Subject: Training version of a diver's hand

Dear design office,

We train pilots of one-atmosphere diving suits. Their present pincers drop tools and give no feeling of the load. We want a wearable demonstrator of a better end for the arm: a right hand with two fingers and an opposable thumb on a pod, worked only by the wearer's own hand inside it. We expect to take 30 a year.

Trainees wear it dry, and the pod needs no depth rating. The hand, and whatever carries motion into it, should be laid out for seawater at 300 m, so that a metal hull could take them later.

It must pinch with 20 N between the thumb and either fingertip, grip with 76 N, and hold a tool of up to 2 kg with the arm level. Our usual cordless screwdriver has a handle of 37 by 48 mm, and the index finger must work its trigger while the other digits hold on. The wearer should feel the grip, and opening the hand must let go. A sideways knock on a digit should not break it.

Most adult hands should fit, bare. Please keep the pod within 185 mm across, the whole within 500 mm long with the fingers straight, and the mass under 2 kg without the tool.

Our technicians have ordinary hand tools. They must be able to renew worn parts inside without breaking the shell open.

This is a premium training aid: feel and strength come before price, but it should not cost what a one-off does. We assume that your maker is a small underwater-equipment firm, with machining, sheet-metal work, welding, plastics printing and rubber work in reach, and outside suppliers for castings, mouldings, springs, gears, grinding and coatings.

Kind regards,
Head of pilot training

**Design reasoning**

**What the wearer's hand has to deliver**

I take a strong hand as 2.5 N m on a lever at the knuckle, 2 N m on the thumb's swing and 1.8 N m on a lever for the fingertip or thumb tip. There is no other power.

- Pinch: 20 N on a finger pad 85.5 mm from the knuckle is 1.71 N m.
- Grip: 76 N shared by two fingers is 38 N each. At the middle of the middle link, with the finger straight, 38 N × 56.5 mm = 2.15 N m.
- Tool: 2 kg is 19.6 N, about 270 mm in front of the wrist.
- Depth: 300 m is 3 MPa, or π/4 × 12² × 3 = 339 N on a 12 mm gland.

**Which joints get an input**

A human-like hand of this kind has thirteen joints: four in each finger and five in the thumb. The trigger needs an index finger that moves by itself, so each digit gets its own inputs for first and middle joint, and the thumb one more for its swing: seven in all. A coupler turns each end joint with the middle one. The three spread joints are only centred by springs, so they yield to a knock.

| Choice | Taken | Alternative, and why it loses |
|---|---|---|
| Inputs | 7 | 13: six more seals, and six more levers round the wearer's fingers |
| Through the wall | Turning shafts | Sliding rods: the sea pushes a 6 mm rod with 85 N, which on a 12.5 mm crank takes 1.1 of the wearer's 2.5 N m |
| Wearer's fingertip lever to shaft | Rope loop | Push rod: lever and finger turn 103° + 112° = 215° together, past the rod's dead centre |
| Dome | Two halves | One piece: the inner frame reaches 74.3 mm from the axis, and the mouth is 71 mm in radius |

**Seven shafts through the neck**

Each digit has an outer shaft of 10 mm with a 6 mm shaft inside it; the thumb's swing has one of 8 mm. Every shaft has an O-ring and a back-up ring. Heads and screwed caps take the sea's thrust on the three pairs, so it costs the wearer only friction. The swing shaft's thrust goes through the thumb's cradle. The housing's lid lies on a ledge in the neck, and the sea presses it down.

**A second hand inside the cuff**

Two aluminium levers pivot beside the wearer's knuckles, in forks 92 mm apart. A ring takes the index finger and a loop the last two; the middle finger stays free. Push rods drive the fingers' outer shafts. The thumb's levers hang in a gimbal under the palm, on two ball bearings.

The pod's weight must not hang on the rings. Palm rest and wrist pad carry it palm up, two straps palm down. They stand about 50 mm apart, so the tool alone puts 19.6 × 270 / 50 = 106 N on the palm. With the pod's own weight I estimate 165 N.

**Torque, joint by joint**

Drums have a rope radius of 8 mm, the swing's drum 5 mm, and joint pulleys 7.5 mm.

| Joint | Needed, N m | Available before friction, N m |
|---|---|---|
| Finger knuckle | 1.71 pinch, 2.15 grip, part of it borne by the middle joint's loop | 2.5 × 7.5/8 = 2.34 |
| Finger middle | about 1.3 with the finger straight, end joint included | 1.8 × 7.5/8 = 1.69 |
| Thumb middle | about 1.5 in the pinch and 2.2 with the thumb straight, end joint included | 1.8 × 7.5/4.5 = 3.0 |
| Thumb base | 20 N × 80 mm = 1.6, mostly borne by the middle joint's loop | 2.34 |
| Thumb swing | Holds the thumb opposed | 2 × 5/9 = 1.11, about 18 N sideways at 60 mm |

The sheaths that close the thumb's middle joint bend by an estimated 443° in all. At a friction of 0.08 that divides the pull by e^(0.08 × 7.73) = 1.86. The small 4.5 mm pulley on the thumb's tip lever makes up for it in the pinch; the lever then turns 100° for the joint's 60°.

**Ropes, sheaths and springs**

Six rope loops run in the flooded hand and five in the pod, all of 1 mm braided polyethylene in PTFE-lined sheaths. The worst pull is 1.8 N m / 4.5 mm = 400 N, against a breaking load of 1.9 kN. Knots weaken the rope, so they need a pull test. Each loop has two adjusters.

A spread spring gives 81 N on a 10.5 mm arm, or 0.85 N m. A finger yields to about 8 N sideways at its pad, and stops at 15°. The springs are of 316, since 304 may pit in seawater. At the thumb's stop, 22.5°, its spring is 8.5 mm shorter than when free and carries 8.5 × 16.2 = 138 N, which is 8 × 138 × 8.4 / (π × 1.6³) = 720 MPa in shear. Hard-drawn 316 wire of about 1400 MPa allows some 0.56 × 1400 = 780 MPa, but the spring's tilted end adds up to a fifth on one side, which makes 720 × 1.2 = 864 MPa: too much. The thumb needs a spring of thinner wire or an earlier stop, and then a trial with repeated knocks.

**What the main pieces are made of**

At 30 a year, tooling for the shaped plastic pieces would not pay. The thumb tip is the exception: it is a closed rubber cap, which cannot be cut from sheet.

| Pieces | Material | Process, and what it asks |
|---|---|---|
| Dome halves, cuff | PETG | Filament printed; the dome's ceiling slopes so that it does not droop |
| Palm, links, yokes, cradle, base plate, frame, gimbal, rings, tip levers | PA12 | Powder printed; pin and bush seats reamed |
| Seal housing | Aluminium 6061-T6 | Milled, hard-anodised with seats plugged |
| Shaft caps | Aluminium 6061-T6 | Turned, threaded |
| Outer shafts, drums, pulleys | Phosphor bronze | Turned and milled; shafts ground |
| Inner shafts; swing shaft | Duplex steel 1.4462; stainless 316 | Turned, milled, ground |
| Knuckle and thumb levers, cranks | Aluminium 7075-T6 | Laser-cut, drilled |
| Lever forks | Aluminium 6061-T6 | Sawn, milled, reamed |
| Push rods | Spring stainless 301 | Laser-cut, bent |
| Couplers; spring forks | Phosphor bronze; stainless 316 | Laser-cut, reamed |
| Idlers | Acetal | Turned |
| Pads; thumb tip | NBR | Cut from sheet; moulded |
| Centring springs | Stainless 316 | Coiled |

Bushes, bearings, seals, screws, dowels, adjusters, ferrules, straps and the zinc anode are bought.

**Closing the pod, and opening it again**

1. Hold drums and cranks in the housing, push the three pairs of shafts through from the dry side and the swing shaft from above, and leak-test it.
2. Screw the master under it and string the dry ropes while all sides are open.
3. Close the dome's halves round this unit. The front spigot places them; the rear one stands in a slot, which takes up the scatter between prints.
4. Add the base plate, thread the wet ropes up through the seat plate, fit corner block, thumb, palm and fingers, then knot and set the ropes.
5. Fit palm cover, cuff and straps.

For service, cuff and corner block come off, then two seam screws, two side screws and two neck screws. The halves slide off sideways and bare the dry drums, their knots and the shaft caps, with the hand still in place.

**Check against the brief**

| Target | Verdict |
|---|---|
| 30 a year | Not shown yet: only the thumb tip needs a mould, but the hours of printing, machining and fitting for each hand have to be worked out |
| Pod within 185 mm | Met: 164 mm |
| Length within 500 mm | Met: 447 mm, front of the cuff to straight index |
| Under 2 kg | To be tested by weighing: solid prints may bring it close to the limit |
| Pinch 20 N | Missed: a finger's middle joint has only about a fifth in hand for friction, and the thumb falls short at a sheath friction of 0.1, or at 0.08 if it is straight, though the two pinches bend it by 18° and 24°. Its closing sheaths must bend by at most 300° in all, with rollers at the sharpest turns, which at 0.1 leaves 3.0/e^(0.1 × 5.24) = 1.78 N m for the pinch's 1.5; room for the rollers has still to be found. A finger's closing sheaths may bend by at most 150° in all, since 1.69/e^(0.1 × 2.62) = 1.3 N m; as drawn they bend by at least 155° for the index and 170° for the second finger, so both must be straightened |
| Grip 76 N | To be tested: with straight fingers the knuckle levers alone leave only 8% for friction; the fingertip levers add to it |
| 2 kg tool | To be tested: the palm rest may give by about 3 mm |
| 37 by 48 mm handle, trigger | Handle met in the layout; working the trigger is to be tested |
| Feel of the load | To be tested, since friction hides part of it |
| Opening lets go | Met: closed loops pull both ways |
| Sideways knock | To be tested once the thumb's spring or stop is changed: the sprung spread joints yield up to their stops, where the thumb's present spring is overstressed, and a harder blow lands on nylon |
| Seawater at 300 m, hand and housing | To be tested under pressure, once a seal between the housing's lid and a hull is drawn |
| Most adult hands | Partly met: 92 mm across the knuckles; a straight finger over 93 mm meets the dome and must curl. Is that acceptable to you, or should the dome grow, at a cost in mass? |
| Service with hand tools | Partly met: ropes are renewed with hand tools, but cranks and head drum are bonded to the outer shafts, and those seals need the bond broken. The bond is a low-strength threadlocker, which hand tools can part, since the hexagons carry the torque; a trial must show that it keeps crank and drum from creeping along the shaft |
| Cost | Not costed: the price of one hand at 30 a year has to be worked out and compared with a one-off's |

Other trade-offs:

- Knuckle and middle joint cannot both close fully, because the finger meets the palm first.
- The thumb meets a finger's pad with its end, not flat.
- A heavy tool held sideways can rock the fingers onto their stops. A trial with 2 kg must show that they keep hold of it; if not, the stops must come closer.
- At the wearer's full thumb force, before friction, the 5 mm hexagon on the thumb's inner shaft sees about 135 MPa in shear, which is too much for soft 316 in the long run. If it breaks, the tool drops, so all three inner shafts are of duplex steel 1.4462, whose yield of 450 MPa allows about 260 MPa in shear.
- The seam may show a small step at the rear.
- The pod holds no pressure and has no coupling for a suit's arm; a real suit needs a metal hull here.

The model below doesn't have the straighter sheaths of thumb and fingers, the thumb's rollers, the change to its spring or stop, or the lid's seal yet. It is not released before they are drawn and you have answered on long fingers.

design.py (build123d, millimetres) builds the pieces and their assembly, and ends with product, the parts list, where each made piece names the folder of its shop programs. Its other words: bodies: what moves as one, the first standing still; joins: how the copies of a body hold; joints: a tree, each at 0 in the pose drawn; stops: copies that meet at the end of a range; loops: pins that close a linkage; couples: gears, screws, belts and cables; springs: their two ends; cables: drawn only; order: each copy with the way it comes from, and how far; show: about six seconds of the product at work; stands: false if it is held, hung or bolted down; mounted: what a wall, door or bench holds; prop: only held or worked on; yearly: how many are made in a year; spec: the ratings, loads, sizes and flows of such a product; tools: tool points with their payload. Part 1 of 4:

FILE: design.py
"""Three-digit, hand-powered diver's hand on its suit pod, holding a cordless screwdriver.

The operator's fingers lie in the rings of a master inside the pod. Levers, push rods and ropes turn
seven sealed shafts in the pod's neck. Rope loops on the wet ends of six bend the digits, and the seventh swings the thumb directly.
This is the wearable demonstrator. Hand and seal housing are built for the sea, but the printed pod only
stands in for a suit's hull: it is worn dry, holds no pressure and has no depth rating.
"""
from functools import cache
from math import acos, atan2, ceil, cos, degrees, dist, hypot, radians, sin, sqrt, tan

from build123d import *


ADD, CUT, KEEP = Mode.ADD, Mode.SUBTRACT, Mode.INTERSECT
X, Y, Z = Vector(1, 0, 0), Vector(0, 1, 0), Vector(0, 0, 1)

# ---- Pod. Its heights count from the joint of dome and cuff; the palm faces -y, the thumb is at +x.
CUFF_R, CUFF_L = 75, 66  # length on the axis
CUFF_WEDGE, CUFF_TURN = 26, -5  # slant of the rim, and where the longest side lies
CUFF_WALL, CUFF_GAP = 4, 0.2
SKIRT_L, SKIRT_WEDGE, SKIRT_TURN, RIM_BLEND = 96, 34, 129, 25  # behind thumb and wrist the cuff runs on as a skirt, which covers the master and braces the wrist
BORE_R = CUFF_R - CUFF_WALL
LIFT = CUFF_L + CUFF_R * tan(radians(CUFF_WEDGE))
DOME_R, DOME_H, DOME_Z = 82, 86, 36  # half axes and centre of the egg
NECK_X, NECK_Y, NECK_TOP = 104, 60, 140
NECK_R, NECK_BLEND = 8, 7
DOME_WALL, NECK_WALL, NECK_END_WALL = 6, 4, 3.7
DOME_CEILING = (46, 98.5, 38)  # radius, height and slope of a cone that prints without drooping
LIP_R, LIP_L = 73, 7  # the dome's spigot in the cuff
POD_PLAY = 0.3  # spigot, seam and lid are screwed dry, so that the pod opens for new ropes and seals
CUFF_SCREW_R, CUFF_SCREW_TURNS, LUG_T, LUG_HALF = 67.5, (76, 152, 208, 284), 6, 4.3  # they lie beside the sweep of the operator's fingers
RECESS_FROM, RECESS_TO = -150, -91  # the recess in the dome's rim, into which the cuff's tab keys
RECESS_R, RECESS_H, TAB_H = 71, 24, 7
RECESS_WALL = 2
MARKER_TURN, MARKER_Z = -100, 19
MARKER_D, MARKER_L, MARKER_EDGE = 8, 6, 1
MARKER_SEAT = 1
SEAM_SCREW_Y, SEAM_MOUTH = 76, 22  # the two screws across the seam, and the seat of their heads
SIDE_SCREW_Y, DOME_SCREW_Z = -15, 35  # the two that hold the legs of the master frame
SEAM_LAND, SIDE_GRIP = 8, 7
SEAM_SPIGOT_D, SEAM_SPIGOT_L, SEAM_SOCKET_D = 7, 1.5, 7.2  # a spigot round each seam screw
SEAM_HOLE, SEAM_NOTCH, SEAM_NOTCH_L = 3.4, 6.2, 30  # room for an ISO 4762 M3 screw and its head
SEAM_SPIGOT_SLOT, SEAM_SCREW_SLOT = 0.5, 0.35  # the front spigot places the halves; the rear one and its screw stand in slots, with this much more room each way
PEG_AT, PEG_D, PEG_PAD = (18, 37), 12, 20  # the master frame hangs on a peg in each half

# ---- Base plate and corner block
PLATE_T, LEDGE_T, FOOT_T = 8, 2.8, 8  # the plate, its ledge under the thumb, and the palm's foot
PLATE_TOP = NECK_TOP + PLATE_T
BLOCK_T, BLOCK_H, BLOCK_Y = 5, 25, (-31, 19)
BLOCK_SCREW_Y, BLOCK_SCREW_Z = 13.5, 131
END_SCREWS = [(side * BLOCK_SCREW_Y, BLOCK_SCREW_Z) for side in (-1, 1)]  # the block's screws draw the left half of the dome onto the seal housing, and two like them the right half
END_PAD_D, END_TAP = 9, (7.5, 8.5)  # the neck bears on pads; depths of thread and hole
TONGUE_Y, TONGUE_Z, TONGUE_L = 14, (142.5, 145.5), 3  # the block's tongue in the plate
NECK_SCREWS = [(x, y) for x in (-22.6, 22.6) for y in (-19.5, 19.5)]
NECK_DOWELS = [(-22.6, -11.5), (22.6, 11.5)]
DOWEL_HOLE, DOWEL_SLOT = 4.1, 0.5  # the dowel by the thumb places the plate; the other stands in a slot, with this much room each way
FOOT_SCREWS = [(-36, 25), (-45, -20), (43, 16)]
SEAT_PLATE = [(-17.2, -24.5), (0.3, -24.5), (0.3, -7), (11, -4), (17.2, 4), (17.2, 24.5), (-17.2, 24.5)]  # it covers the flooded pockets
SEAT_X = {"middle": 5.3, "base": 14.1}  # its adjusters leave a spanner 5.9 all round
SEAT_Y = {"finger": (14.5, 4.5), "thumb": (-4.5, -14.5)}  # for the strand that opens, and the one that closes
SEAT_SCREWS, SEAT_SINK, SPANNER_D = [(0, 9.5), (0.5, -2)], 6.8, 11.4  # their heads are countersunk, out of the spanner's way
FLUSH_HOLES, FLUSH_D = [(-9.7, 9.5), (9.7, 9.5), (-9.7, -9.5)], 4.5  # the pockets are rinsed through these holes
ANODE = (3.4, 12, 5)  # bore, outside and height of the zinc that guards the aluminium
ANODE_AT, ANODE_ROOM = (6.8, -15), (-2, 13.2, -21.5, -2)  # it is screwed onto a bare spot of the housing's lid, in a notch of the base plate
LEDGE_GAP = (11, 21, -7, 7)  # between seat plate and thumb the ledge runs through, with no wall on it

# ---- Palm: turned toward the thumb. Rows: height, x from, x to, y from, y to, corner radius.
PALM_TURN, PALM_FRONT, PALM_BACK = 14, -17, 24
PALM_ROWS = [(PLATE_TOP, -29, 24, -23, PALM_BACK, 3), (160, -29, 24, -22, PALM_BACK, 3), (181, -29, 25, PALM_FRONT, PALM_BACK, 3),
             (184, -26.5, 26, PALM_FRONT, PALM_BACK, 3), (217, -40, 37, PALM_FRONT, PALM_BACK, 4), (236, -41, 38, PALM_FRONT, 29, 6)]
PALM_ROOM = [(PLATE_TOP - 1, -25.5, 20.5, -19, 21.5, 2), (160, -25.5, 20.5, -18.5, 21.5, 2),
             (181, -22, 21, -13.5, 21.5, 2), (208, -32, 30, -13.5, 21.5, 2)]
COVER_X, COVER_Z, COVER_T, COVER_SILL = 21.5, (148.5, 206), 2, 2  # a spanner reaches the fingers' adjusters through its window
SIDE_WINDOW = (-10, 17, 156, 198)  # the way of the thumb's sheaths, and of a spanner to their adjusters
COVER_SCREWS = [(-17.5, 172), (17.5, 184), (0, 201)]
PALM_PAD, PALM_PAD_AT, PAD_SEAT = (46, 24, 4), (0, 200), 1
DRAIN_D, DRAIN_AT = 3, (14, 224)

# ---- Digits. A link lies along its z, hinges about its x and closes toward its -y.
HALF_W, JOINT_R, END_R = 12, 9.5, 8.5
BACKS = (13, 12, 11)  # from the axis to the back, at the three joints
BACK_BEVEL, LINK_EDGE = 4, 1
CAP_X, CAP_Z = (-HALF_W, -2), (26, 37)  # the cap over the rope duct, blue on the second finger
CHEEK, SIDE_GAP, SWING_GAP = 4, 0.9, 0.4
PIN_D, PIN_SEAT, PIN_BORE, KNURL_L = 3, 2.95, 3.05, 3  # the knurled hinge pins
ROOT_PIN, ROOT_FLOOR = (4, 32), 0.5  # a digit's first joint bears both of its closing ropes
PIN_FLOOR, KNOCK_OUT_D = 0.8, 1.5  # a punch drives them out: it breaks the thin floor in a digit, and has a hole in the palm
BUSH_D, BUSH_FLANGE = 4.5, 0.75
COUPLER_X, COUPLER_T, COUPLER_SLOT = 1.8, 2, 2.6
COUPLER_PIN, COUPLER_EYE, COUPLER_SEAT = (2.5, 10), 2.55, 2.45
ROPE_D, ROPE_X, ROPE_GROOVE = 1, 6.2, 1.4  # braided, heat-set UHMWPE of a low-creep grade, which breaks at 1.9 kN
SHEATH_D, SHEATH_SEAT, ROPE_HOLE, ROPE_FLARE = 2.4, 2.6, 1.6, 0.6  # coiled sheath with a PTFE liner; the rope's holes flare, so that no edge chafes it
FERRULE, COLLAR = (4, 2.7, 1), (6, 0.8)  # barrel, depth and floor, and the collar that spreads a sheath's thrust over nylon
ADJUSTER_HEAD = (5, 4.5, 3)  # across flats, height, and depth of the sheath's seat
ADJUSTERS = {"Adjuster": 14, "Long adjuster": 20}  # lengths of their threads
ADJUSTER_IN, DRY_ADJUSTER_OUT = 11, 2  # how they stand with a new rope; each has 8 or more of take-up
ANCHOR_D, KNOT_D, KNOT_L = 2, 3.6, 4.5  # both strands leave a wheel through a hole in its cheek, and are knotted together behind it
KNOT_WAY, KNOT_ROOM, KNOT_PLUG = 4.2, 7, (2, 0.5)  # in a link the knot lies flat, in a slot or under a hollow plug of this height and wall
PULLEY_R, PULLEY_W, IDLER_W = 7.5, 3.6, 5
LUG_TURN, LUG_W, LUG_R, LUG_FILLET = 30, 5, 13.5, 1.6  # the lug that keys a pulley to its link
ANCHOR_R, FORK = PULLEY_R + 0.2, HALF_W - CHEEK
TONGUE = (-ROPE_X + PULLEY_W / 2 + SIDE_GAP, FORK - SIDE_GAP)
FINGER = dict(
    links=(42, 29, 24),
    base=(-10, 100), middle=120,  # travel of knuckle and middle joint
    cranks=((5.2, 45), (6.7, 40)),  # radius and angle of the coupler's pins, which give the end joint 80 degrees
    bow=((1.9, 3), (5.7, 3.9), (26.5, -1.2)),  # the coupler's way round the joint pins
    pins_from=1,
)
THUMB = dict(
    links=(28, 28, 37),
    base=(-107, -47), middle=60,
    cranks=((6.7, 60), (5.2, 52)), bow=((5, 0), (24.5, -1.8)),
    pins_from=-1,
)
# sections of the tips: z, width, front, back, corner radius
TIP_ROWS = [(0, 24, -8.5, 11, 3), (9, 24, -8.5, 10.5, 3.5), (16, 23.5, -8.5, 7.5, 4), (21, 22, -8.2, 3.5, 4), (24, 17, -6.5, 0, 3)]
THUMB_TIP_FROM = 10
THUMB_ROWS = [(THUMB_TIP_FROM, 24, -9.5, 11, 6.5), (20, 23.8, -9.4, 10.6, 7.5), (28, 23, -9, 9.6, 8), (34, 19.5, -7.4, 7.2, 6.5), (37, 13, -4.5, 4, 3.8)]
THUMB_TIP_WALL = 2.5
FINGER_PAD, FINGER_PAD_Z = (14, 10, 1.5), 14.5

# ---- Yokes: the spread joints, centred by springs
YOKE_X, YOKE_Y, KNUCKLE_UP = 16.5, 10.5, 16
YOKE_SLIT = ((11, 13.2), (-2.5, 16), 2, 1.2)  # ends, width and depth of the slit in the outer cheek, in which a punch reaches the pin
YOKE_FLANK = ((9.3, -3.5), (YOKE_X, 3.6))  # it lands on the palm at the end of the spread
SPREAD, LUG_T_PALM, SPREAD_PIN_L = 15, 4.1, 30
SPRING_D, SPRING_WIRE, SPRING_COILS = 10, 1.6, 6  # it centres with 0.85 N m
SPRING_L, SPRING_FREE, SPRING_DOWN = 20, 25, 10.5  # fitted, free, and below the spread axis
TROUGH_RIM = 3  # beside the sheaths' ways a finger's trough ends so far below the spring's axis, which leaves its rims stout
PRONG, PRONG_TIP, PRONG_LOW = 3.5, 1.5, -15.2  # the spring forks' prongs reach past the coil's lower wire
FINGER_FORK_T, FINGER_FORK_TOP, THUMB_FORK_T = 2.5, 3, 3
# each finger's spread axis in the palm, and the angles of its knuckle and middle joint
FINGERS = {"index": ((19.5, 6, 233), 82, 36), "second": ((-19, 13, 224), 91, 22.5)}
SWING_AT, THUMB_Z, THUMB_CANT, THUMB_OUT = (34, -10), 162, 5, 21
THUMB_POSE = (15, -106, 55)  # swing from -y toward -x, base joint, middle joint
SWING_RANGE, THUMB_SPREAD = (-65, 25), 22.5
POST_Y, THUMB_REAR, THUMB_TOP = 6, 10, 13
THUMB_FORK_Y = -THUMB_REAR - THUMB_FORK_T / 2
THUMB_STOP = 5  # the cradle's top lies so far below the spread axis, and stops the yoke's ears
SWING_LUG, SWING_LUG_R = (-51, -25), 12  # the cradle's stop lug, which runs in a slot of the base plate
THUMB_SEATS, THUMB_FORK_SCREW, THUMB_ROOM = (1, 9.5), 8.5, 21.8  # heights of the sheaths' seats and the fork's screw, and the radius that the cradle sweeps
THUMB_SEAT_DEPTH = 2
THUMB_FORK_HOLES = [(0, 3.1), (THUMB_FORK_SCREW, 3.2)]  # for the spread pin and the screw

# ---- Seal housing. Its lid lies on a ledge in the neck, so the sea presses it shut
LID_X, LID_Y, LID_T, LID_R = 100, 56, 4, 6
LID_Z = NECK_TOP - LID_T
TUB_X, TUB_Y, TUB_BOTTOM, TUB_R = 48, 24, 103, 2
WEB_X, POCKET_X, POCKET_Y, POCKET_FLOOR = 3.1, 17.1, 21, 106  # the two flooded pockets
BAY_X, BAY_TOP, BAY_END = (28.1, 38, 44.5), (131, 126), -2  # the dry bays of the cranks and drums; bay and pocket on the right end early
CUTTER_R, ROW_Y, SHAFT_Z = 4.2, 9.5, 116
JOURNAL_DEPTH = 2 * WEB_X + 1.2  # the fingers' seat runs through the web, the thumb's is blind
GLAND_D, GLAND_LIP, SEAL_ROOM, BACK_UP = 12, (10.4, 1), 1.5, 0.5  # each seal lies behind a lip
CAP_THREAD, CAP_HOLES = (16, 1), (5.6, 2, 2.5)  # the caps take the sea's thrust on shafts, seals and bushes; holes for a pin spanner
SWING_GLAND, SWING_STEP_D, SWING_SINK = 10, 8.3, (15.6, 5)  # this seal stands on a step
FRAME_SCREWS, TAP_DEPTH, TAP_HOLE = [(-22.6, 19), (22.6, 19), (22.6, -19)], 9, 11
DOWEL_SEAT, DOWEL_DEPTH, ROD_PIN_WAY = 3.98, 5, 5.5  # for ISO 2338 pins of 4

# ---- Shafts, drums, cranks and push rods. Hexagons drive the hubs; only a smaller end and a cone pass each seal
OUTER_D, OUTER_BORE, OUTER_SPAN = 10, 6.05, (12.3, 34.9)
OUTER_HEX, OUTER_NOSE, HEAD_HEX, HEAD_D, HEAD_SPAN, HEAD_END_D = 8.4, 9.5, 10.5, 12, (29.2, 33.2), 9.8
INNER_D, INNER_SPAN, INNER_GLAND = 6, (0.2, 47.7), 8
INNER_HEX, INNER_NOSE, TIP_HEX, TIP_HEAD_D, JOURNAL_D, JOURNAL_SEAT = 5, 5.55, 6.5, 7.4, 5, 7
SHAFT_BUSH, INNER_BUSH, JOURNAL_BUSH, SWING_BUSH = (9, 15, 1), (4, 10, 0.5), (3.5, 11, 0.5), (5.5, 15, 1)  # length, flange and its thickness
RUN_PLAY, HEX_PLAY, SHAFT_EDGE, SEAL_LEAD = 0.03, 0.04, 0.3, 20
SWING_D, SWING_NOSE, SWING_SHAFT_Z, CROSS_PIN_Z = 8, 7.2, (91, 151), 147
CRADLE_HUB_Z, CRADLE_HUB_D, CRADLE_FOOT = NECK_TOP - SWING_SINK[1] + 1.1, 12.6, 9
DRUM_R, DRUM_DISC = 8, 4  # the rope's radius, and the grooved disc's width
DRUM_W, INNER_HUB_D, TIP_HUB_D = 8.4, 9.6, 10  # the knots turn freely round the hubs of the inner shaft's drums; the wet hub keeps the outer drum on its hexagon
DRUM_GROOVE, GROOVE_W = 1.6, 2.2
DRUM_ANCHOR, WHEEL_ANCHOR, ANCHOR_WALL = -0.7, 0.7, 0.5  # the knot's hole, from the rope's radius; the thumb wheel's knot lies beside its lever
SWING_DRUM_R, SWING_DRUM_W, SWING_HUB_D, SWING_SCREW_Z, SWING_KNOT_TURN = 5, 10.9, 13, 7.6, -60
SWING_POCKET = (4, 5.1, 5)  # width, inner centre and floor of the knot's pocket in this drum's hub
WET_INNER, WET_OUTER, DRY_OUTER, DRY_INNER = 3.7, OUTER_SPAN[0], HEAD_SPAN[0], 35.5  # where the drums begin
SWING_ROPE_Z = SWING_SHAFT_Z[0] + DRUM_GROOVE
RATIO = DRUM_R / PULLEY_R  # a digit turns this much further than its master
CRANK_R, CRANK_T, CRANK_HUB, EYE_R = 12.5, 4, 8.5, 3.6
ROD_SEAT = 3.05  # rod pins are set with retaining compound; cranks and head drum with low-strength threadlocker, which hand tools can part
ROD_T, ROD_W, ROD_NECK, ROD_EYE = 2, 8, (4.6, 14, 22), 3.05  # the necks pass the hubs
ROD_ENDS, ROD_BEND = (37, 54), 8  # the straight ends, and the bends' radius
ROD_PIN_L, ROD_PIN_HEAD = 6.3, (5, 1)
SPACER = (8.1, 10.4, 3.5)  # bore, outside, length
KNUCKLE_IDLER, MASTER_IDLER, IDLER_RIM = (PULLEY_R, 4.1, IDLER_W, 3.2), (DRUM_R, 4.1, 4, 2.4), 1  # rope radius, bore, width, groove
WHEEL_BORE, WHEEL_KNOT_TURN, TIP_PULLEY_R = 4.05, 75, 4.5  # the thumb's small tip pulley trades travel for force

# ---- Master, for hands up to 92 wide, with straight fingers up to 93 from the knuckle
# It bears a hand's full force: 2.5 N m on a knuckle lever or the thumb's lever, 2 on its swing, and 1.8 on a tip lever
MASTER_X, MASTER_Z, KNUCKLE_Y = 52, 2, {"index": 28.5, "second": 24.5}  # the knuckles lie far back in the bore, so that the fingertips pass its front
HAND_TILT, MASTER_OPEN, HORN_TURN = 17, 16, -149  # the lean of the operator's hand, and the levers' angle with it open
THUMB_MASTER_OPEN, THUMB_TIP_OPEN, THUMB_TIP_STOP = -120, -20, 108  # the thumb's tip lever runs on past its travel, by more than its ropes stretch
LEVER_T, LEVER_R, LEVER_END_R = 5, 6.5, 5.5
KNUCKLE_LEVER, THUMB_LEVER = (39, 22, 135), (30, 14.5, -90)  # length, place of the ring, angle of the root's set screw
LEVER_PIN_D, LEVER_BORE, LEVER_BUSH_D, LEVER_BUSH_L = 4, 4.03, 5.5, 4  # ISO 8734 pins, fast in the lever, that turn in bushes
DRIVE_PIN_R, DRIVE_PIN_SEAT = 4.9, 2.98  # the dowel that turns the thumb's wheel
LEVER_PLAY = 0.2  # a side
HUB_X = LEVER_T / 2 + LEVER_PLAY  # from a lever's middle to the wheel beside it
CHEEK_X, WHEEL_X = HUB_X + BUSH_FLANGE, HUB_X + MASTER_IDLER[2] / 2  # to a cheek, and to the middle of a finger's idler
FAR_CHEEK_X = CHEEK_X + MASTER_IDLER[2] + LEVER_PLAY
THUMB_ROPE_X = {"base": HUB_X + DRUM_DISC - DRUM_GROOVE, "middle": WHEEL_X + DRUM_DISC + LEVER_PLAY}  # wheel and idler both lie on the side away from the thumb
GIMBAL_CHEEK_X = FAR_CHEEK_X + DRUM_DISC + LEVER_PLAY
FORK_CHEEK, FORK_Y, FORK_Z, FORK_SLOT, FORK_CORNER = 2.45, (-7.8, 4.2), (-20.5, 3.8), -13.5, 3  # the knuckle levers' forks, about the axis
FORK_X = (-CHEEK_X - FORK_CHEEK, FAR_CHEEK_X + FORK_CHEEK)
FORK_MIDDLE, FORK_SCREW_X, FORK_GRIP, FORK_BUSH_L = sum(FORK_X) / 2, 4, 10, 3
TIP_HALF, TIP_ROOT, TIP_ROPE_X, TIP_RING_AT, THUMB_TIP_RING_AT = 7.5, 4.5, 5, 25, 22
# Rings for a finger, two fingers and the thumb: bore, stretch, wall, width, and the pad between bore and lever
RING, LOOP, THUMB_RING = (23, 0, 3.3, 11, 5.5), (22, 16, 4.5, 11, 5.5), (26, 0, 4, 11.5, 6)
TIP_RING, TIP_LOOP, THUMB_TIP_RING = (20, 0, 2.5, 10, 12.5), (20, 16, 4, 10, 6.5), (24, 0, 3, 9, 6)  # the index's tip leans in, to where the pod is deeper
RING_FRONT, RING_END, RING_CORNER = 13.3, 2.8, 3  # the rings stand back, so that they pass each other in a fist, and are thin between the fingers
RING_LIP, ROD_PASS, TIP_BACK = 2.5, 4.3, 12.4  # the lip on the lever's edge, and where the push rod passes behind pad and tip ring with the hand open
TOGGLE_L, TOGGLE_ROOM, TOGGLE_TURN = 8, (5.4, 2.2), 14  # on a nylon wheel the rope leaves its groove so early, and is tied round a dowel
LEG_X, LEG_Y, REAR_LEG, FRAME_R, HEAD_R = (60.5, 70), 5, (41, 51, 53.5), 70.5, 74.3  # the frame's legs, before and behind each fork
HEAD_X, HEAD_Y, HEAD_Z, HEAD_WALL, TOP_Z = 62.5, -21, (29, 47), 6, 97  # their head, and the plate under the seal housing
ARCH_TURNS, ARCH_T = (138, 152), 5.5  # the arches between them lie on the dome, behind fingers, push rods and adjusters
SHEATH_WAY, FENCE_T, FENCE_Z = (68.5, -9, LEG_Y), 1.8, (-6, 22)  # the thumb's sheaths bow through a notch of each head, and a fence keeps them off the lever
REST_Y, REST_Z, REST_FRONT, PALM_SKIN = 11, (-31.5, -19.5), -24.5, 16  # the palm rest between the forks; the rings of a fist pass before it
# The pod's weight goes into the arm as a couple: palm up by the rest and the wrist's pad, palm down by the two straps
STRAP, STRAP_SPAN, STRAP_BACK = 1.6, (22, 38), 17  # the strap behind the knuckles
EAR_X, EAR_Y, EAR_WALL = (46.5, 50.5), (-1, 4), 4  # the bars that it is looped round
WRIST_X, WRIST_Y, WRIST_HALF, WRIST_SPAN = 5, 45, (31, 21), (72, 88)  # middle and half axes of the wrist, and its strap
WRIST_BACK, WRIST_PAD_AT = 7, 79  # its pad
WRIST_SLOT = 24  # from the wrist's middle to each slot of its strap, close beside the pad and well inside the skirt's slanted rim
HUB_AT, HUB_TILT, HUB_L, HUB_D = (12, 11.5, -40.5), -18, 13.5, 22  # the hub of the thumb's gimbal, in the hollow of the operator's hand
HUB_SEAT, HUB_SHOULDER, HUB_BEARING_W = 16.05, 14, 5  # for ISO 15 ball bearings 688
HUB_ADJUSTER_X = 20.5  # the swing's two adjusters stand side by side, a wheel's width apart
GIMBAL_PIVOT, GIMBAL_ROOF, GIMBAL_OUT = (14.5, 7, -29), (-14, -7), 6  # the last is its angle with the robot's thumb laid flat
GIMBAL_R, GIMBAL_ROPE_Z, GIMBAL_CROSS_Z, GIMBAL_SEAT_X = 9, -3, -10, {"base": 4.2, "middle": 10.5}
GIMBAL_FLARE = (2.5, 6, 7)  # the near cheek bears nearly twice the thumb's force, so its root spreads: outward, inward, and over this height
GIMBAL_SADDLE = (2.5, 13, 15.4)  # above it the roof rises by this much, and slopes down from here to there, short of the ferrules
GIMBAL_PIN_D, GIMBAL_PIN_HEAD, GIMBAL_TOGGLE_R = 8, (10.4, 1.5), 7.6
SWING_GEAR = GIMBAL_R / SWING_DRUM_R  # the cuff has no room for the operator's thumb to swing as far as the robot's
SEAT_D, SEAT_L = 7.6, 7  # the boss round a seat, whose hole aims at the rope's tangent
TOP_SEAT_Y, TOP_SEAT_Z = {"finger": (7, 19.5), "thumb": (-14.5, -2.5)}, 95
LEG_SEAT_Y, LEG_SEAT_Z = (5.3, 11.8), 36.5  # the lower seats of the fingers' short sheaths, from the knuckle's axis
SWING_SEATS = [(43.5, -21.6), (37.7, -24.6)]  # the swing's upper seats
# Points and directions on the free bows of the sheaths, by joint and pull. They bend as little as they can; the slack of the wet ones takes up spread and swing
WET_BOWS = {("thumb", "base", 1): [((-9, -5, 176), (7, 12, 9)), ((2, 10, 183), (11, 11, 2)), ((18, 19, 181), (8, 1, -3))],
            ("thumb", "base", -1): [((1, 9, 177), (4, 3, 1)), ((18, 17, 176), (15, 3, -5)), ((27, 16, 171), (12, -7, -10))],
            ("thumb", "middle", 1): [((5, -6, 170), (11, 9, 6)), ((24, 10, 180), (14, 12, 7)), ((33, 14, 180), (15, 2, -5))],
            ("thumb", "middle", -1): [((9, 5, 174), (11, 7, 7)), ((23, 12, 178), (3, 1, 0)), ((36, 13, 174), (5, -1, -3))],
            ("index", "base", 1): [((10, 2, 186), (-3, -2, 20)), ((13, 2, 198), (10, 1, 17))],
            ("index", "base", -1): [((11, 12, 180), (1, 1, 4)), ((19, 18, 199), (7, 4, 15))],
            ("index", "middle", 1): [((2, 5, 186), (5, -1, 14)), ((12, 2, 205), (4, -2, 15))],
            ("index", "middle", -1): [((0, 13, 178), (-3, -1, 12)), ((8, 16, 204), (9, 3, 20))],
            ("second", "base", 1): [((-16, 3, 171), (-3, -2, 9)), ((-21, 0, 185), (-5, -3, 14))],
            ("second", "base", -1): [((-8, 18, 173), (5, 3, 15)), ((-9, 18, 185), (-5, -1, 13))],
            ("second", "middle", 1): [((-15, 4, 179), (-7, -1, 8)), ((-25, 1, 193), (-5, -5, 14))],
            ("second", "middle", -1): [((-6, 14, 170), (-3, -1, 10)), ((-22, 13, 189), (-15, 1, 20))]}
DRY_BOWS = {("thumb", "base", 1): [((-53, -1, 62), (-8, 1, -12)), ((-65, 1, 37), (-3, 1, -18)), ((-62, 3, -10), (4, 0, -7)), ((-36, 6, -29), (12, 2, -5))],
            ("thumb", "base", -1): [((-55, -11, 56), (-5, 1, -8)), ((-65, -5, 21), (-2, 2, -13)), ((-59, 1, -17), (9, 3, -13)), ((-32, 13, -34), (14, 6, -3))],
            ("thumb", "middle", 1): [((-56, -4, 56), (-1, 0, -2)), ((-65, -3, 31), (-2, 1, -14)), ((-64, 3, -13), (7, 4, -15)), ((-34, 10, -31), (14, 3, -8))],
            ("thumb", "middle", -1): [((-59, -8, 52), (-9, 2, -17)), ((-68, -6, 18), (0, 1, -12)), ((-64, -1, -15), (7, 5, -17)), ((-28, 17, -37), (14, 6, -3))],
            ("thumb", "swing", 1): [((55, -28, 51), (4, 5, -16)), ((63, -16, 16), (3, 5, -14)), ((61, 5, -25), (-3, 8, -13))],
            ("thumb", "swing", -1): [((50, -30, 71), (4, 6, -17)), ((62, -15, 24), (4, 5, -16)), ((65, -3, -18), (-6, 4, -17))],
            ("index", "middle", 1): [((48, 28, 73), (4, 7, -12))],
            ("index", "middle", -1): [((51, 24, 64), (4, 9, -14))],
            ("second", "middle", 1): [((-53, 31, 62), (-3, 5, -14))],
            ("second", "middle", -1): [((-49, 20, 69), (-5, 8, -13))]}
DRY_ROPE_X = {"base": DRY_OUTER + DRUM_GROOVE, "middle": DRY_INNER + DRUM_W - DRUM_GROOVE}
ROD_X = DRY_OUTER + CRANK_T + 0.15 + ROD_T / 2
ROD_L, ROD_STEP = hypot(KNUCKLE_Y["index"] - ROW_Y, SHAFT_Z - MASTER_Z), MASTER_X - HUB_X - ROD_T / 2 - ROD_X
KNUCKLES = {name: (y, SHAFT_Z - sqrt(ROD_L**2 - (y - ROW_Y)**2)) for name, y in KNUCKLE_Y.items()}
LEVER_ANGLE = {name: MASTER_OPEN + (base - FINGER["base"][0]) / RATIO for name, (_, base, _) in FINGERS.items()}
LEVER_ANGLE["thumb"] = THUMB_MASTER_OPEN + (THUMB_POSE[1] - THUMB["base"][0]) / RATIO
GIMBAL_ANGLE = (THUMB_POSE[0] - SWING_RANGE[0]) / SWING_GEAR - GIMBAL_OUT
SIDES = {"index": 1, "second": -1, "thumb": -1}
HAND = Pos(0, *KNUCKLES["index"]) * Rot(HAND_TILT, 0, 0)
HUB = Pos(HUB_AT) * Rot(HUB_TILT, 0, 0)
UPRIGHT = Rot(0, -90, 0)

# ---- The screwdriver that it holds, in the palm's frame
TOOL_AT, HANDLE_X = (-38.5, 198.5), (-66, 60)
HANDLE_W, HANDLE_H = 37, 48
TRIGGER_X, TRIGGER_AT, TRIGGER_R = (10, 40), (-54, 216), 7
HEAD_AT, HEAD_LEAN = (72, 197), 7.5
HEAD_L, COLLAR_L, BIT_L = 69, 33, 45
HEAD = Pos(HEAD_AT[0], TOOL_AT[0], HEAD_AT[1]) * Rot(0, HEAD_LEAN, 0)


# ---- Sketches and features that several pieces use
def polygon(points, radius=0):
    face = Face(Wire.make_polygon([(*p, 0) for p in points]))
    return face.fillet_2d(radius, face.vertices()) if radius else face


def oblong(u0, u1, v0, v1, radius=0):
    return polygon([(u0, v0), (u1, v0), (u1, v1), (u0, v1)], radius)


def belt(*circles):
    """The outline of a belt round circles (u, v, radius), which are listed anticlockwise."""
    runs = []
    for (u, v, r), (s, t, q) in zip(circles, circles[1:] + circles[:1]):
        out = atan2(t - v, s - u) - acos((r - q) / hypot(s - u, t - v))
        runs.append((out, Vector(u + r * cos(out), v + r * sin(out)), Vector(s + q * cos(out), t + q * sin(out))))
    edges = []
    for (u, v, r), (before, _, start), (out, leave, arrive) in zip(circles, runs[-1:] + runs[:-1], runs):
        half = before + (out - before) % radians(360) / 2
        edges += [Edge.make_three_point_arc(start, (u + r * cos(half), v + r * sin(half)), leave), Edge.make_line(leave, arrive)]
    return Face(Wire(edges))


def turned(point, angle):
    a = radians(angle)
    return point[0] * cos(a) - point[1] * sin(a), point[0] * sin(a) + point[1] * cos(a)


def along_x(face, x0, x1, mode=ADD):
    """Extrudes a sketch in y, z."""
    extrude(Plane.YZ.offset(x0) * face, x1 - x0, X, mode=mode)


def along_y(face, y0, y1, mode=ADD):
    """Extrudes a sketch in x, z."""
    extrude(Plane.XZ.offset(-y0) * face, y1 - y0, Y, mode=mode)


def along_z(face, z0, z1, mode=ADD):
    extrude(Plane.XY.offset(z0) * face, z1 - z0, Z, mode=mode)


def block(x0, x1, y0, y1, z0, z1, mode=ADD):
    along_z(oblong(x0, x1, y0, y1), z0, z1, mode)


def boss(start, way, d, length, mode=ADD):
    add(Solid.make_cylinder(d / 2, length, Plane(start, z_dir=way)), mode=mode)


def hole(start, way, d, depth, lead=0):
    boss(start, way, d, depth, CUT)
    if lead:
        add(Solid.make_cone(d / 2 + lead, d / 2, lead, Plane(start, z_dir=way)), mode=CUT)


def pin_hole(y, z, d, x0, x1, lead=0.3):
    """A hole along x with a lead-in at both ends."""
    hole((x0, y, z), X, d, x1 - x0, lead)
    hole((x1, y, z), -X, d, lead, lead)


def lathed(points):
    """Revolves a half section (radius, z) about z."""
    revolve(Plane.XZ * polygon(points), Axis.Z)


def sector(r0, r1, first, last):
    """Part of a ring; angles count from -y toward +x."""
    inner, outer = ([Vector(*turned((0, -r), a)) for a in (first, (first + last) / 2, last)] for r in (r0, r1))
    return Face(Wire([Edge.make_three_point_arc(*inner), Edge.make_line(inner[2], outer[2]), Edge.make_three_point_arc(*outer[::-1]), Edge.make_line(outer[0], inner[0])]))


def swing_room(radius, first, last, at=(0, 0), gap=0):
    """What a link sweeps from its back shoulder at the first angle to its front face at the last, in y, z."""
    points = [(0, 0), turned((45, 0), first), turned((45, 45), first), turned((0, 64), (first + last) / 2), turned((-radius - gap, 45), last), turned((-radius - gap, 0), last)]
    return polygon([(at[0] + y, at[1] + z) for y, z in points])


def rope_groove(x, radius):
    """About the x axis, with a round floor and straight flanks."""
    revolve(belt((x, radius + 0.2, 0.7), (x, radius + 1.3, 0.7)), Axis.X, mode=CUT)


def rope_way(start, way, length, flare):
    add(Solid.make_cone(ROPE_HOLE / 2, ROPE_HOLE / 2 + flare, length, Plane(start, z_dir=way)), mode=CUT)


def hexagon(across):
    """Two of its flats face x."""
    return polygon([turned((across / 2 / cos(radians(30)), 0), 30 + 60 * k) for k in range(6)])


def mirrored(right):
    """The outline whose right half is given."""
    return polygon(right + [(-u, v) for u, v in right[::-1]])


def tangent(wheel, x, radius, mouth, sense):
    """Where a strand from mouth meets a wheel on the frame's x axis, and the way back to mouth; sense is 1 if it runs on from z toward -y."""
    _, y, z = (wheel.inverse() * Pos(mouth)).position
    angle = degrees(atan2(-y, z) + sense * acos(radius / hypot(y, z)))
    return angle, (Vector(mouth) - (wheel * Pos(x, *turned((0, radius), angle))).position).normalized()


def ferrule_seat(at, way, length):
    """The sheath leaves along way; the rope runs on through length of nylon, in a hole that flares."""
    hole(at, way, COLLAR[0] + 0.2, 5)
    hole(at, -way, FERRULE[0] + 0.1, FERRULE[1])
    rope_way(Vector(at) - way * FERRULE[1], -way, length - FERRULE[1], ROPE_FLARE)


def adjuster_seat(at, way, length):
    """The insert stands on a shoulder."""
    hole(at, way, 6.6, 9)
    hole(at, -way, 4, 5)
    hole(at, -way, 3.1, length)


# ---- Pod
def cuff_screws():
    return [turned((0, -CUFF_SCREW_R), a) for a in CUFF_SCREW_TURNS]


def egg(inset):
    with BuildPart() as part:
        with BuildSketch(Plane.XZ):
            with Locations((0, DOME_Z)):
                Ellipse(DOME_R - inset, DOME_H - inset)
            Rectangle(DOME_R + 1, NECK_TOP, align=Align.MIN, mode=KEEP)
        revolve(axis=Axis.Z)
    return part.part.rotate(Axis.Z, 90)


def lid_outline(gap=0):
    return oblong(-LID_X / 2 - gap, LID_X / 2 + gap, -LID_Y / 2 - gap, LID_Y / 2 + gap, LID_R + gap)


def recess_wall(outside):
    return sector(RECESS_R - RECESS_WALL, outside, RECESS_FROM - 4, RECESS_TO + 4)


@cache
def dome():
    with BuildPart() as room:
        add(egg(DOME_WALL))
        r, z, slope = DOME_CEILING
        add(Solid.make_cone(r, r / 2, r / 2 * tan(radians(slope)), Plane.XY.offset(z)).rotate(Axis.Z, 90))
        add(Solid.make_cylinder(BORE_R, DOME_Z).rotate(Axis.Z, 90))
        x, y = NECK_X / 2 - NECK_END_WALL, NECK_Y / 2 - NECK_WALL
        along_z(oblong(-x, x, -y, y, 4), DOME_Z, LID_Z)
        along_z(lid_outline(POD_PLAY), LID_Z, NECK_TOP)
        along_z(recess_wall(DOME_R), 0, RECESS_H + 4, CUT)
        for side in (-1, 1):
            for at in END_SCREWS:
                boss((side * TUB_X, *at), side * X, END_PAD_D, NECK_END_WALL, CUT)
            along_x(polygon([(0, z - 4), (y + 5.5, z - 4), (y, z + 14), (0, z + 14)]), *sorted((side * BAY_X[0], side * BAY_X[1])))  # room for a push rod
            land = SEAM_SCREW_Y - SEAM_LAND
            along_x(polygon([(side * y, DOME_SCREW_Z + z) for y, z in ((land, -5), (DOME_R, -20), (DOME_R, 20), (land, 5))]), -14, 36, CUT)
            boss((side * LEG_X[1], SIDE_SCREW_Y, DOME_SCREW_Z), side * X, 11, 20, CUT)
            boss((side * (LEG_X[1] + 0.2), *PEG_AT), side * X, PEG_PAD, 20, CUT)
            boss((side * (HEAD_X + 1), *PEG_AT), side * X, PEG_D, 20, CUT)
    with BuildPart() as part:
        add(egg(0))
        along_z(oblong(-NECK_X / 2, NECK_X / 2, -NECK_Y / 2, NECK_Y / 2, NECK_R), DOME_Z, NECK_TOP)
        fillet([e for e in part.edges() if e.geom_type in (GeomType.BSPLINE, GeomType.ELLIPSE) and e.bounding_box().min.Z > DOME_H], NECK_BLEND)
        add(room.part, mode=CUT)
        lathed([(BORE_R, 0), (BORE_R, -LIP_L), (LIP_R - 0.8, -LIP_L), (LIP_R, 1.2 - LIP_L), (LIP_R, 0)])
        along_z(recess_wall(BORE_R + 0.5), -LIP_L, 0)
        for a in CUFF_SCREW_TURNS:
            along_z(oblong(-LUG_HALF, LUG_HALF, -BORE_R - 1, LUG_HALF - CUFF_SCREW_R, 0.8).rotate(Axis.Z, a), -LIP_L, 2)
        for x, y in cuff_screws():
            hole((x, y, -LIP_L), Z, 4, 7)
        along_z(sector(RECESS_R, DOME_R + 5, RECESS_FROM, RECESS_TO), 0, RECESS_H, CUT)
        out = Vector(*turned((0, -1), MARKER_TURN))
        hole(out * (RECESS_R - MARKER_SEAT) + Z * MARKER_Z, out, MARKER_D + 0.1, 5)
        for side in (-1, 1):
            hole((side * LEG_X[1], SIDE_SCREW_Y, DOME_SCREW_Z), side * X, 3.4, SIDE_GRIP)
            hole((side * (LEG_X[1] + SIDE_GRIP), SIDE_SCREW_Y, DOME_SCREW_Z), side * X, 6.2, 15)
            for at in END_SCREWS:
                hole((side * NECK_X / 2, *at), -side * X, 3.4, NECK_X / 2 - TUB_X, 1.7 * (side > 0))
    return part.part


def seam_slot(width, room):
    """About the rear seam screw, and pointing at the front one, in y, z."""
    return belt(*((SEAM_SCREW_Y + way * room, DOME_SCREW_Z, width / 2) for way in (-1, 1)))


def make_dome_left():
    with BuildPart() as part:
        add(dome())
        split(bisect_by=Plane.YZ, keep=Keep.BOTTOM)
        hole((0, -SEAM_SCREW_Y, DOME_SCREW_Z), -X, SEAM_SOCKET_D, SEAM_SPIGOT_L)
        along_x(seam_slot(SEAM_SOCKET_D, SEAM_SPIGOT_SLOT), -SEAM_SPIGOT_L, 0, CUT)
        for side in (-1, 1):
            hole((0, side * SEAM_SCREW_Y, DOME_SCREW_Z), -X, 4, 9)
    return part.part


def make_dome_right():
    with BuildPart() as part:
        add(dome())
        split(bisect_by=Plane.YZ, keep=Keep.TOP)
        for side in (-1, 1):
            boss((-SEAM_SPIGOT_L, side * SEAM_SCREW_Y, DOME_SCREW_Z), X, SEAM_SPIGOT_D, SEAM_SPIGOT_L)
            notch = oblong(*sorted((side * SEAM_SCREW_Y, side * DOME_R)), DOME_SCREW_Z - SEAM_NOTCH / 2, DOME_SCREW_Z + SEAM_NOTCH / 2)
            along_x(notch, SEAM_MOUTH, SEAM_MOUTH + SEAM_NOTCH_L, CUT)
        for width, start, length in ((SEAM_HOLE, -SEAM_SPIGOT_L, SEAM_MOUTH + SEAM_SPIGOT_L), (SEAM_NOTCH, SEAM_MOUTH, SEAM_NOTCH_L)):
            hole((start, -SEAM_SCREW_Y, DOME_SCREW_Z), X, width, length)
            along_x(seam_slot(width, SEAM_SCREW_SLOT), start, start + length, CUT)
    return part.part


def cuff_rim(wedge, turn):
    """A slanted cut through the cuff's length on the axis; the longest side lies at turn."""
    return Plane((0, 0, -CUFF_L), z_dir=Vector(*turned((0, -sin(radians(wedge))), turn), cos(radians(wedge))))


def cuff_mouth():
    """What lies beyond both the cuff's slanted rim and the skirt's; the two notches between them are rounded."""
    wedge, skirt = cuff_rim(CUFF_WEDGE, CUFF_TURN), cuff_rim(SKIRT_WEDGE, SKIRT_TURN)
    ridge = Plane(wedge.origin, z_dir=wedge.z_dir.cross(skirt.z_dir))
    slopes = [ridge.to_local_coords(wedge.origin + way * 4 * CUFF_R) for way in (wedge.z_dir.cross(ridge.z_dir), ridge.z_dir.cross(skirt.z_dir))]
    with BuildPart() as part:
        block(-DOME_R, DOME_R, -DOME_R, DOME_R, -LIFT - 10, -SKIRT_L)
        split(bisect_by=wedge, keep=Keep.BOTTOM)
        with BuildSketch(ridge) as sketch:
            add(polygon([(0, 0), *((p.X, p.Y) for p in slopes)]))
            fillet(sketch.vertices().sort_by_distance((0, 0))[0], RIM_BLEND)
        extrude(amount=2 * CUFF_R, both=True)
    return part.part


def hand_block(x0, x1, y0, y1, near, far):
    """A box square to the operator's hand, from near to far behind his knuckles."""
    return HAND * Solid.make_box(x1 - x0, y1 - y0, far - near, Plane((x0, y0, -far)))


def make_cuff():
    tip, (near, far), (length, width, thick) = LUG_HALF - CUFF_SCREW_R, WRIST_SPAN, PALM_PAD
    socket_r, floor = LIP_R + POD_PLAY, -LIP_L - POD_PLAY
    with BuildPart() as land:
        add(hand_block(WRIST_X - length / 2 - 0.5, WRIST_X + length / 2 + 0.5, WRIST_BACK + thick, CUFF_R, WRIST_PAD_AT - width / 2 - 1, WRIST_PAD_AT + width / 2 + 1))
        boss((0, 0, -SKIRT_L), Z, 2 * BORE_R + 2, SKIRT_L, KEEP)
    with BuildPart() as part:
        lathed([(BORE_R, -LIFT - 5), (CUFF_R, -LIFT - 5), (CUFF_R, -CUFF_GAP), (socket_r + 0.4, -CUFF_GAP), (socket_r, -1), (socket_r, floor), (BORE_R, floor)])
        add(cuff_mouth(), mode=CUT)
        chamfer([e for e in part.edges() if all((e @ t).Z < -CUFF_L / 2 and hypot((e @ t).X, (e @ t).Y) > CUFF_R - 0.1 for t in (0, 0.5, 1))], 1)
        add(land.part)
        for x in (WRIST_X - WRIST_SLOT - STRAP, WRIST_X + WRIST_SLOT):  # slots for the wrist strap
            add(hand_block(x - 0.4, x + STRAP + 0.4, 0, CUFF_R, near - 0.4, far + 0.4), mode=CUT)
        along_z(sector(socket_r + 0.4, CUFF_R, RECESS_FROM + 0.3, RECESS_TO - 0.3), -CUFF_GAP, TAB_H)
        for a in CUFF_SCREW_TURNS:
            lug = polygon([(-BORE_R - 1, -LIP_L), (-BORE_R - 1, -LIP_L - LUG_T - 10), (tip, -LIP_L - LUG_T), (tip, -LIP_L)])
            add(Solid.extrude(Plane.YZ.offset(-LUG_HALF - 0.7) * lug, X * 2 * (LUG_HALF + 0.7)).rotate(Axis.Z, a))
        for x, y in cuff_screws():
            hole((x, y, -LIP_L), -Z, 3.4, LUG_T)
            hole((x, y, -LIP_L - LUG_T), -Z, 6.2, 25)
    return part.part

def make_marker():
    with BuildPart() as part:
        Cylinder(MARKER_D / 2, MARKER_L, align=(Align.CENTER, Align.CENTER, Align.MIN))
        chamfer(part.edges().sort_by(Axis.Z)[-1], MARKER_EDGE)
    return part.part


def wet_seat(name, joint, pull):
    """x, y and the adjuster that stands there; the further of two is the taller, so that a spanner reaches it over the nearer."""
    thumb = name == "thumb"
    return SIDES[name] * SEAT_X[joint], SEAT_Y["thumb" if thumb else "finger"][pull > 0], list(ADJUSTERS)[joint == "base" if thumb else pull > 0]


def wet_seats():
    return [wet_seat(name, joint, pull) for name in SIDES for joint in SEAT_X for pull in (1, -1)]


def thumb_room(z0, z1):
    """Cuts the round that the thumb's cradle sweeps, and returns the outline of what the yoke sweeps, still to be cut."""
    boss((*SWING_AT, z0), Z, 2 * THUMB_ROOM, z1 - z0, CUT)
    corners = [turned((-THUMB_ROOM + 0.5, 0), -SWING_RANGE[1]), turned((-THUMB_ROOM + 0.5, -60), -SWING_RANGE[1]), (60, -60), turned((THUMB_ROOM - 0.5, -60), -SWING_RANGE[0]), turned((THUMB_ROOM - 0.5, 0), -SWING_RANGE[0])]
    return polygon([(SWING_AT[0] + x, SWING_AT[1] + y) for x, y in corners])


def seat_plate_outline(gap=0):
    """One corner is cut back for the thumb and the anode."""
    outline = polygon(SEAT_PLATE, 2)
    return Face(outline.outer_wire().offset_2d(gap)) if gap else outline


def make_seat_plate():
    """It is screwed to the housing's web, and its screws' seats are left bare, so that the anode guards it too."""
    with BuildPart() as part:
        along_z(seat_plate_outline(), NECK_TOP, PLATE_TOP)
        for x, y, _ in wet_seats():
            hole((x, y, NECK_TOP), Z, 3, PLATE_T)
        for at in SEAT_SCREWS:
            hole((*at, PLATE_TOP), -Z, 3.4, PLATE_T, (SEAT_SINK - 3.4) / 2)
        for at in FLUSH_HOLES:
            hole((*at, NECK_TOP), Z, FLUSH_D, PLATE_T)
    return part.part


def make_base_plate():
    x, y = NECK_X / 2, NECK_Y / 2
    with BuildPart() as part:
        along_z(polygon([(-x, -y), (29, -y), (x, -6), (x, y), (-x, y)]), NECK_TOP, PLATE_TOP)
        fillet([e for e in part.edges().filter_by(Axis.Z) if e.center().Y > 0], NECK_R)
        fillet([e for e in part.edges().filter_by(Axis.Z) if e.center().Y < 0], 2)
        along_z(thumb_room(NECK_TOP + LEDGE_T, PLATE_TOP), NECK_TOP + LEDGE_T, PLATE_TOP, CUT)
        hole((*SWING_AT, NECK_TOP), Z, SWING_SINK[0], PLATE_T)
        for at in NECK_SCREWS:
            top = neck_screw_top(at)
            hole((*at, top), -Z, 4.5, PLATE_T, 2.25)
            hole((*at, top), Z, 9, PLATE_T)
        far, near = (Vector(at) for at in NECK_DOWELS)
        hole(near + Z * NECK_TOP, Z, DOWEL_HOLE, PLATE_T)
        ends = [far + (near - far).normalized() * way * DOWEL_SLOT for way in (-1, 1)]
        along_z(belt(*((end.X, end.Y, DOWEL_HOLE / 2) for end in ends)), NECK_TOP, PLATE_TOP, CUT)
        for at in FOOT_SCREWS:
            hole((*at, PLATE_TOP), -Z, 5, PLATE_T)
        along_z(seat_plate_outline(0.3), NECK_TOP, PLATE_TOP, CUT)
        along_z(oblong(*ANODE_ROOM, 4), NECK_TOP, PLATE_TOP, CUT)
        block(*LEDGE_GAP, NECK_TOP + LEDGE_T, PLATE_TOP, CUT)
        along_z(Pos(SWING_AT) * sector(5, SWING_LUG_R + 0.4, 180 - SWING_RANGE[1] + SWING_LUG[0], 180 - SWING_RANGE[0] + SWING_LUG[1]), NECK_TOP, PLATE_TOP, CUT)
        block(-x, TONGUE_L + 0.3 - x, -TONGUE_Y - 0.2, TONGUE_Y + 0.2, *TONGUE_Z, CUT)
    return part.part


def neck_screw_top(at):
    return NECK_TOP + LEDGE_T if dist(at, SWING_AT) < THUMB_ROOM else PLATE_TOP


def make_corner_block():
    face = -NECK_X / 2
    with BuildPart() as part:
        along_x(oblong(*BLOCK_Y, PLATE_TOP - BLOCK_H, PLATE_TOP, 1.5), face - BLOCK_T, face)
        chamfer(part.faces().sort_by(Axis.X)[0].edges(), 0.5)
        along_y(polygon([(face, TONGUE_Z[0] + 0.2), (face + TONGUE_L, TONGUE_Z[0] + 0.6), (face + TONGUE_L, TONGUE_Z[1] - 0.4), (face, TONGUE_Z[1])]), -TONGUE_Y, TONGUE_Y)
        for at in END_SCREWS:
            hole((face - BLOCK_T, *at), X, 3.4, BLOCK_T)
            hole((face - BLOCK_T, *at), X, 6, 3)
    return part.part


# ---- Palm
def prongs(spread):
    """The right half of a spring fork's underside, in x, z; its roof clears the coil at either stop."""
    half, hub, a = SPRING_L / 2, SPRING_DOWN - SPRING_D / 2 - 0.3, radians(spread + 2)
    corner = (half * sin(a) - hub) / cos(a)
    return [(hub * tan(a / 2), -hub), (half, corner), (half, PRONG_LOW + 0.3), (half + 0.3, PRONG_LOW), (half + PRONG_TIP, PRONG_LOW), (half + PRONG, corner)]


def finger_fork_outline():
    return mirrored([*prongs(SPREAD), (SPRING_L / 2 + PRONG, FINGER_FORK_TOP)])


def thumb_fork_outline():
    return mirrored([*prongs(THUMB_SPREAD), (SPRING_L / 2 + PRONG, 3), (ROPE_X + 3.1, THUMB_TOP)])


def thumb_fork_seats():
    """Mouths of the sheaths' seats on the fork's back, each aimed at its tangent of the base pulley."""
    seats = []
    for x in (-ROPE_X, ROPE_X):
        for z, sense in zip(THUMB_SEATS, (1, -1)):
            _, way = tangent(Pos(0, THUMB_OUT), x, PULLEY_R, (x, THUMB_FORK_Y, z), sense)
            seats.append((Vector(x, THUMB_FORK_Y, z) - way * (THUMB_FORK_T / 2 / way.Y), way))
    return seats


def make_finger_spring_fork():
    """It lies in a slot of the yoke, on the spread pin, and straddles the centring spring."""
    with BuildPart() as part:
        along_y(finger_fork_outline(), -FINGER_FORK_T / 2, FINGER_FORK_T / 2)
        hole((0, -FINGER_FORK_T / 2, 0), Y, PIN_BORE, FINGER_FORK_T)
    return part.part


def make_thumb_spring_fork():
    """It is screwed to the yoke's back, and seats the thumb's four sheaths."""
    back = -THUMB_REAR - THUMB_FORK_T
    with BuildPart() as part:
        along_y(thumb_fork_outline(), back, -THUMB_REAR)
        for z, d in THUMB_FORK_HOLES:
            hole((0, back, z), Y, d, THUMB_FORK_T)
        for at, way in thumb_fork_seats():
            hole(at + way, -way, SHEATH_SEAT, THUMB_SEAT_DEPTH + 1)
            hole(at, -way, ROPE_HOLE, THUMB_FORK_T + 1)
    return part.part


def spring_trough(spread, fork_t):
    """The room for a centring spring and for the fork that swings over it; the yoke meets its stop before the fork does."""
    (tip, low), (outer, corner) = prongs(spread)[-2:]
    reach, lean, travel = hypot(tip, low) + 0.5, degrees(atan2(tip, -low)), spread + 2
    arc = [turned((0, -reach), lean + travel * k / 3) for k in range(-3, 4)]
    right = [(arc[0][0] - 2.2, -SPRING_DOWN - SPRING_D / 2), (arc[0][0] - 2, arc[0][1]), *arc, turned((outer + 0.5, corner), travel), turned((outer + 0.5, FINGER_FORK_TOP), travel)]
    with BuildPart() as part:
        along_y(mirrored(right), -fork_t / 2 - 0.4, fork_t / 2 + 0.4)
        r = SPRING_D / 2 + 0.2
        boss((-SPRING_L / 2, 0, -SPRING_DOWN), X, 2 * r, SPRING_L)
        block(-SPRING_L / 2, SPRING_L / 2, -r, r, -SPRING_DOWN, 0)
    return part.part


def yoke_room():
    """What a finger's yoke and first link take out of the palm as they rock."""
    lug, back = YOKE_Y + SIDE_GAP, YOKE_Y + SIDE_GAP + LUG_T_PALM
    (u, v), stop = (turned(corner, -SPREAD) for corner in YOKE_FLANK)
    side = [(stop[0] + 0.7, stop[1]), (20.5, 11), (20.5, 30)]
    with BuildPart() as part:
        right = [(u - 0.1 * (stop[0] - u), v - 0.1 * (stop[1] - v)), stop, *side]
        along_y(polygon(right + [(-x, z) for x, z in right[::-1]]), -lug, lug)
        right = [(1.5, 3.5), *side]
        along_y(polygon(right + [(-x, z) for x, z in right[::-1]]), -back, back + 20)
        for front, drop in ((-back, 0), (-back - 20, 3.7)):
            roof = [(x, z - drop) for x, z in right]
            add(Plane.XZ.offset(-front) * polygon(roof + [(-x, z) for x, z in roof[::-1]]), mode=ADD)
        loft(ruled=True)
        add(spring_trough(SPREAD, FINGER_FORK_T))
        block(-SPRING_L / 2, SPRING_L / 2, -PULLEY_R, PULLEY_R, -SPRING_DOWN - TROUGH_RIM, 0)
        for way in (-1, 1):
            along_z(oblong(-10.5, 10.5, *sorted((way * (PULLEY_R - 3.4), way * (PULLEY_R + 3.4))), 1), -7.4, 0)  # for the ferrules' collars
        boss((0, -SPREAD_PIN_L / 2, 0), Y, PIN_SEAT, SPREAD_PIN_L + 15)
        boss((0, 0, 0), -Y, KNOCK_OUT_D, back + 20)
    return part.part


def make_palm():
    """Built in the pod's frame."""
    with BuildPart() as body:
        for rows, mode in ((PALM_ROWS, ADD), (PALM_ROOM, CUT)):
            loft([Plane.XY.offset(z) * oblong(*row) for z, *row in rows], ruled=True, mode=mode)
        along_x(polygon([(5, 237), (PALM_FRONT - 1, 226), (PALM_FRONT - 1, 237)]), -45, 0, CUT)
        for x, z in COVER_SCREWS:
            boss((x, PALM_BACK, z), -Y, 7, 8)
        window = oblong(3 - COVER_X, COVER_X - 3, COVER_Z[0] + COVER_SILL, COVER_Z[1] - 3, 3)
        along_y(window.cut(*(Face(Wire.make_circle(3.3, Plane((x, z, 0)))) for x, z in COVER_SCREWS)), PALM_BACK - 3, PALM_BACK, CUT)
        along_y(oblong(-COVER_X - 0.2, COVER_X + 0.2, COVER_Z[0] - 0.2, COVER_Z[1] + 0.2, 4.2), PALM_BACK - 1, PALM_BACK + 1, CUT)
        for x, z in COVER_SCREWS:
            hole((x, PALM_BACK, z), -Y, 4, 6.5)
        (x, y, z), _, _ = FINGERS["second"]
        loft([Plane.XY.offset(h) * oblong(x - half, x + half, PALM_BACK - 2, back, 1) for h, half, back in ((COVER_Z[1] + 2, 7, PALM_BACK + 0.5), (z - 6, 10, y + 15.5), (z + 4, 10, y + 15.5))], ruled=True)  # rib for the spread pin
        along_z(oblong(x - 14, x + 12, y - 5.5, y + 5.5), z - 21.5, z - 10)  # floor of its spring's trough
        room = yoke_room()
        for (x, y, z), _, _ in FINGERS.values():
            add(Pos(x, y, z) * room, mode=CUT)
            for way in (-1, 1):
                along_z(oblong(x - 10, x + 10, *sorted((y + way * 5.9, y + way * 9.4)), 1.5), PALM_ROOM[-1][0] - 1, z - 4, CUT)  # ways of the sheaths
        block(33, 45, -30, 35, 230, 240, CUT)
        hole((-45, *DRAIN_AT), X, DRAIN_D, 15)
        x, z = PALM_PAD_AT
        along_y(oblong(x - PALM_PAD[0] / 2 - 0.2, x + PALM_PAD[0] / 2 + 0.2, z - PALM_PAD[1] / 2 - 0.2, z + PALM_PAD[1] / 2 + 0.2, 4), PALM_FRONT - 1, PALM_FRONT + PAD_SEAT, CUT)
        along_x(oblong(*SIDE_WINDOW, 4), 19, 35, CUT)
    with BuildPart() as part:
        along_z(polygon([(-42, 29.5), (-42, -8), (-50, -14), (-50, -26), (20, -26), (20, 0), (49, 4), (49, 22), (30, 29.5)], 3), PLATE_TOP, PLATE_TOP + FOOT_T)
        for room in (oblong(-27, 22, -20.5, 22.5, 2), oblong(-COVER_X - 0.3, COVER_X + 0.3, 0, PALM_BACK + 20)):
            along_z(room.rotate(Axis.Z, PALM_TURN), PLATE_TOP, PLATE_TOP + FOOT_T, CUT)
        add(body.part.rotate(Axis.Z, PALM_TURN))
        along_z(thumb_room(PLATE_TOP, THUMB_Z + 17), PLATE_TOP, THUMB_Z + 17, CUT)
        hole((*wet_seat("index", "base", -1)[:2], PLATE_TOP), Z, SPANNER_D, FOOT_T + 5)  # room for the spanner in the tightest corner
        for at in FOOT_SCREWS:
            hole((*at, PLATE_TOP), Z, 4.5, FOOT_T)
            hole((*at, PLATE_TOP + 4), Z, 7.5, FOOT_T)
    return part.part


def make_palm_cover():
    with BuildPart() as part:
        along_y(oblong(-COVER_X, COVER_X, *COVER_Z, 4), PALM_BACK - 1, PALM_BACK - 1 + COVER_T)
        chamfer(part.faces().sort_by(Axis.Y)[-1].edges(), 0.6)
        for x, z in COVER_SCREWS:
            hole((x, PALM_BACK - 1, z), Y, 3.4, COVER_T)
    return part.part


def pad_outline(length, width):
    return oblong(-length / 2, length / 2, -width / 2, width / 2, min(4, width / 4))


def pad(length, width, thickness):
    with BuildPart() as part:
        along_z(pad_outline(length, width), 0, thickness)
    return part.part


def make_palm_pad():
    return pad(*PALM_PAD)


def make_finger_pad():
    return pad(*FINGER_PAD)
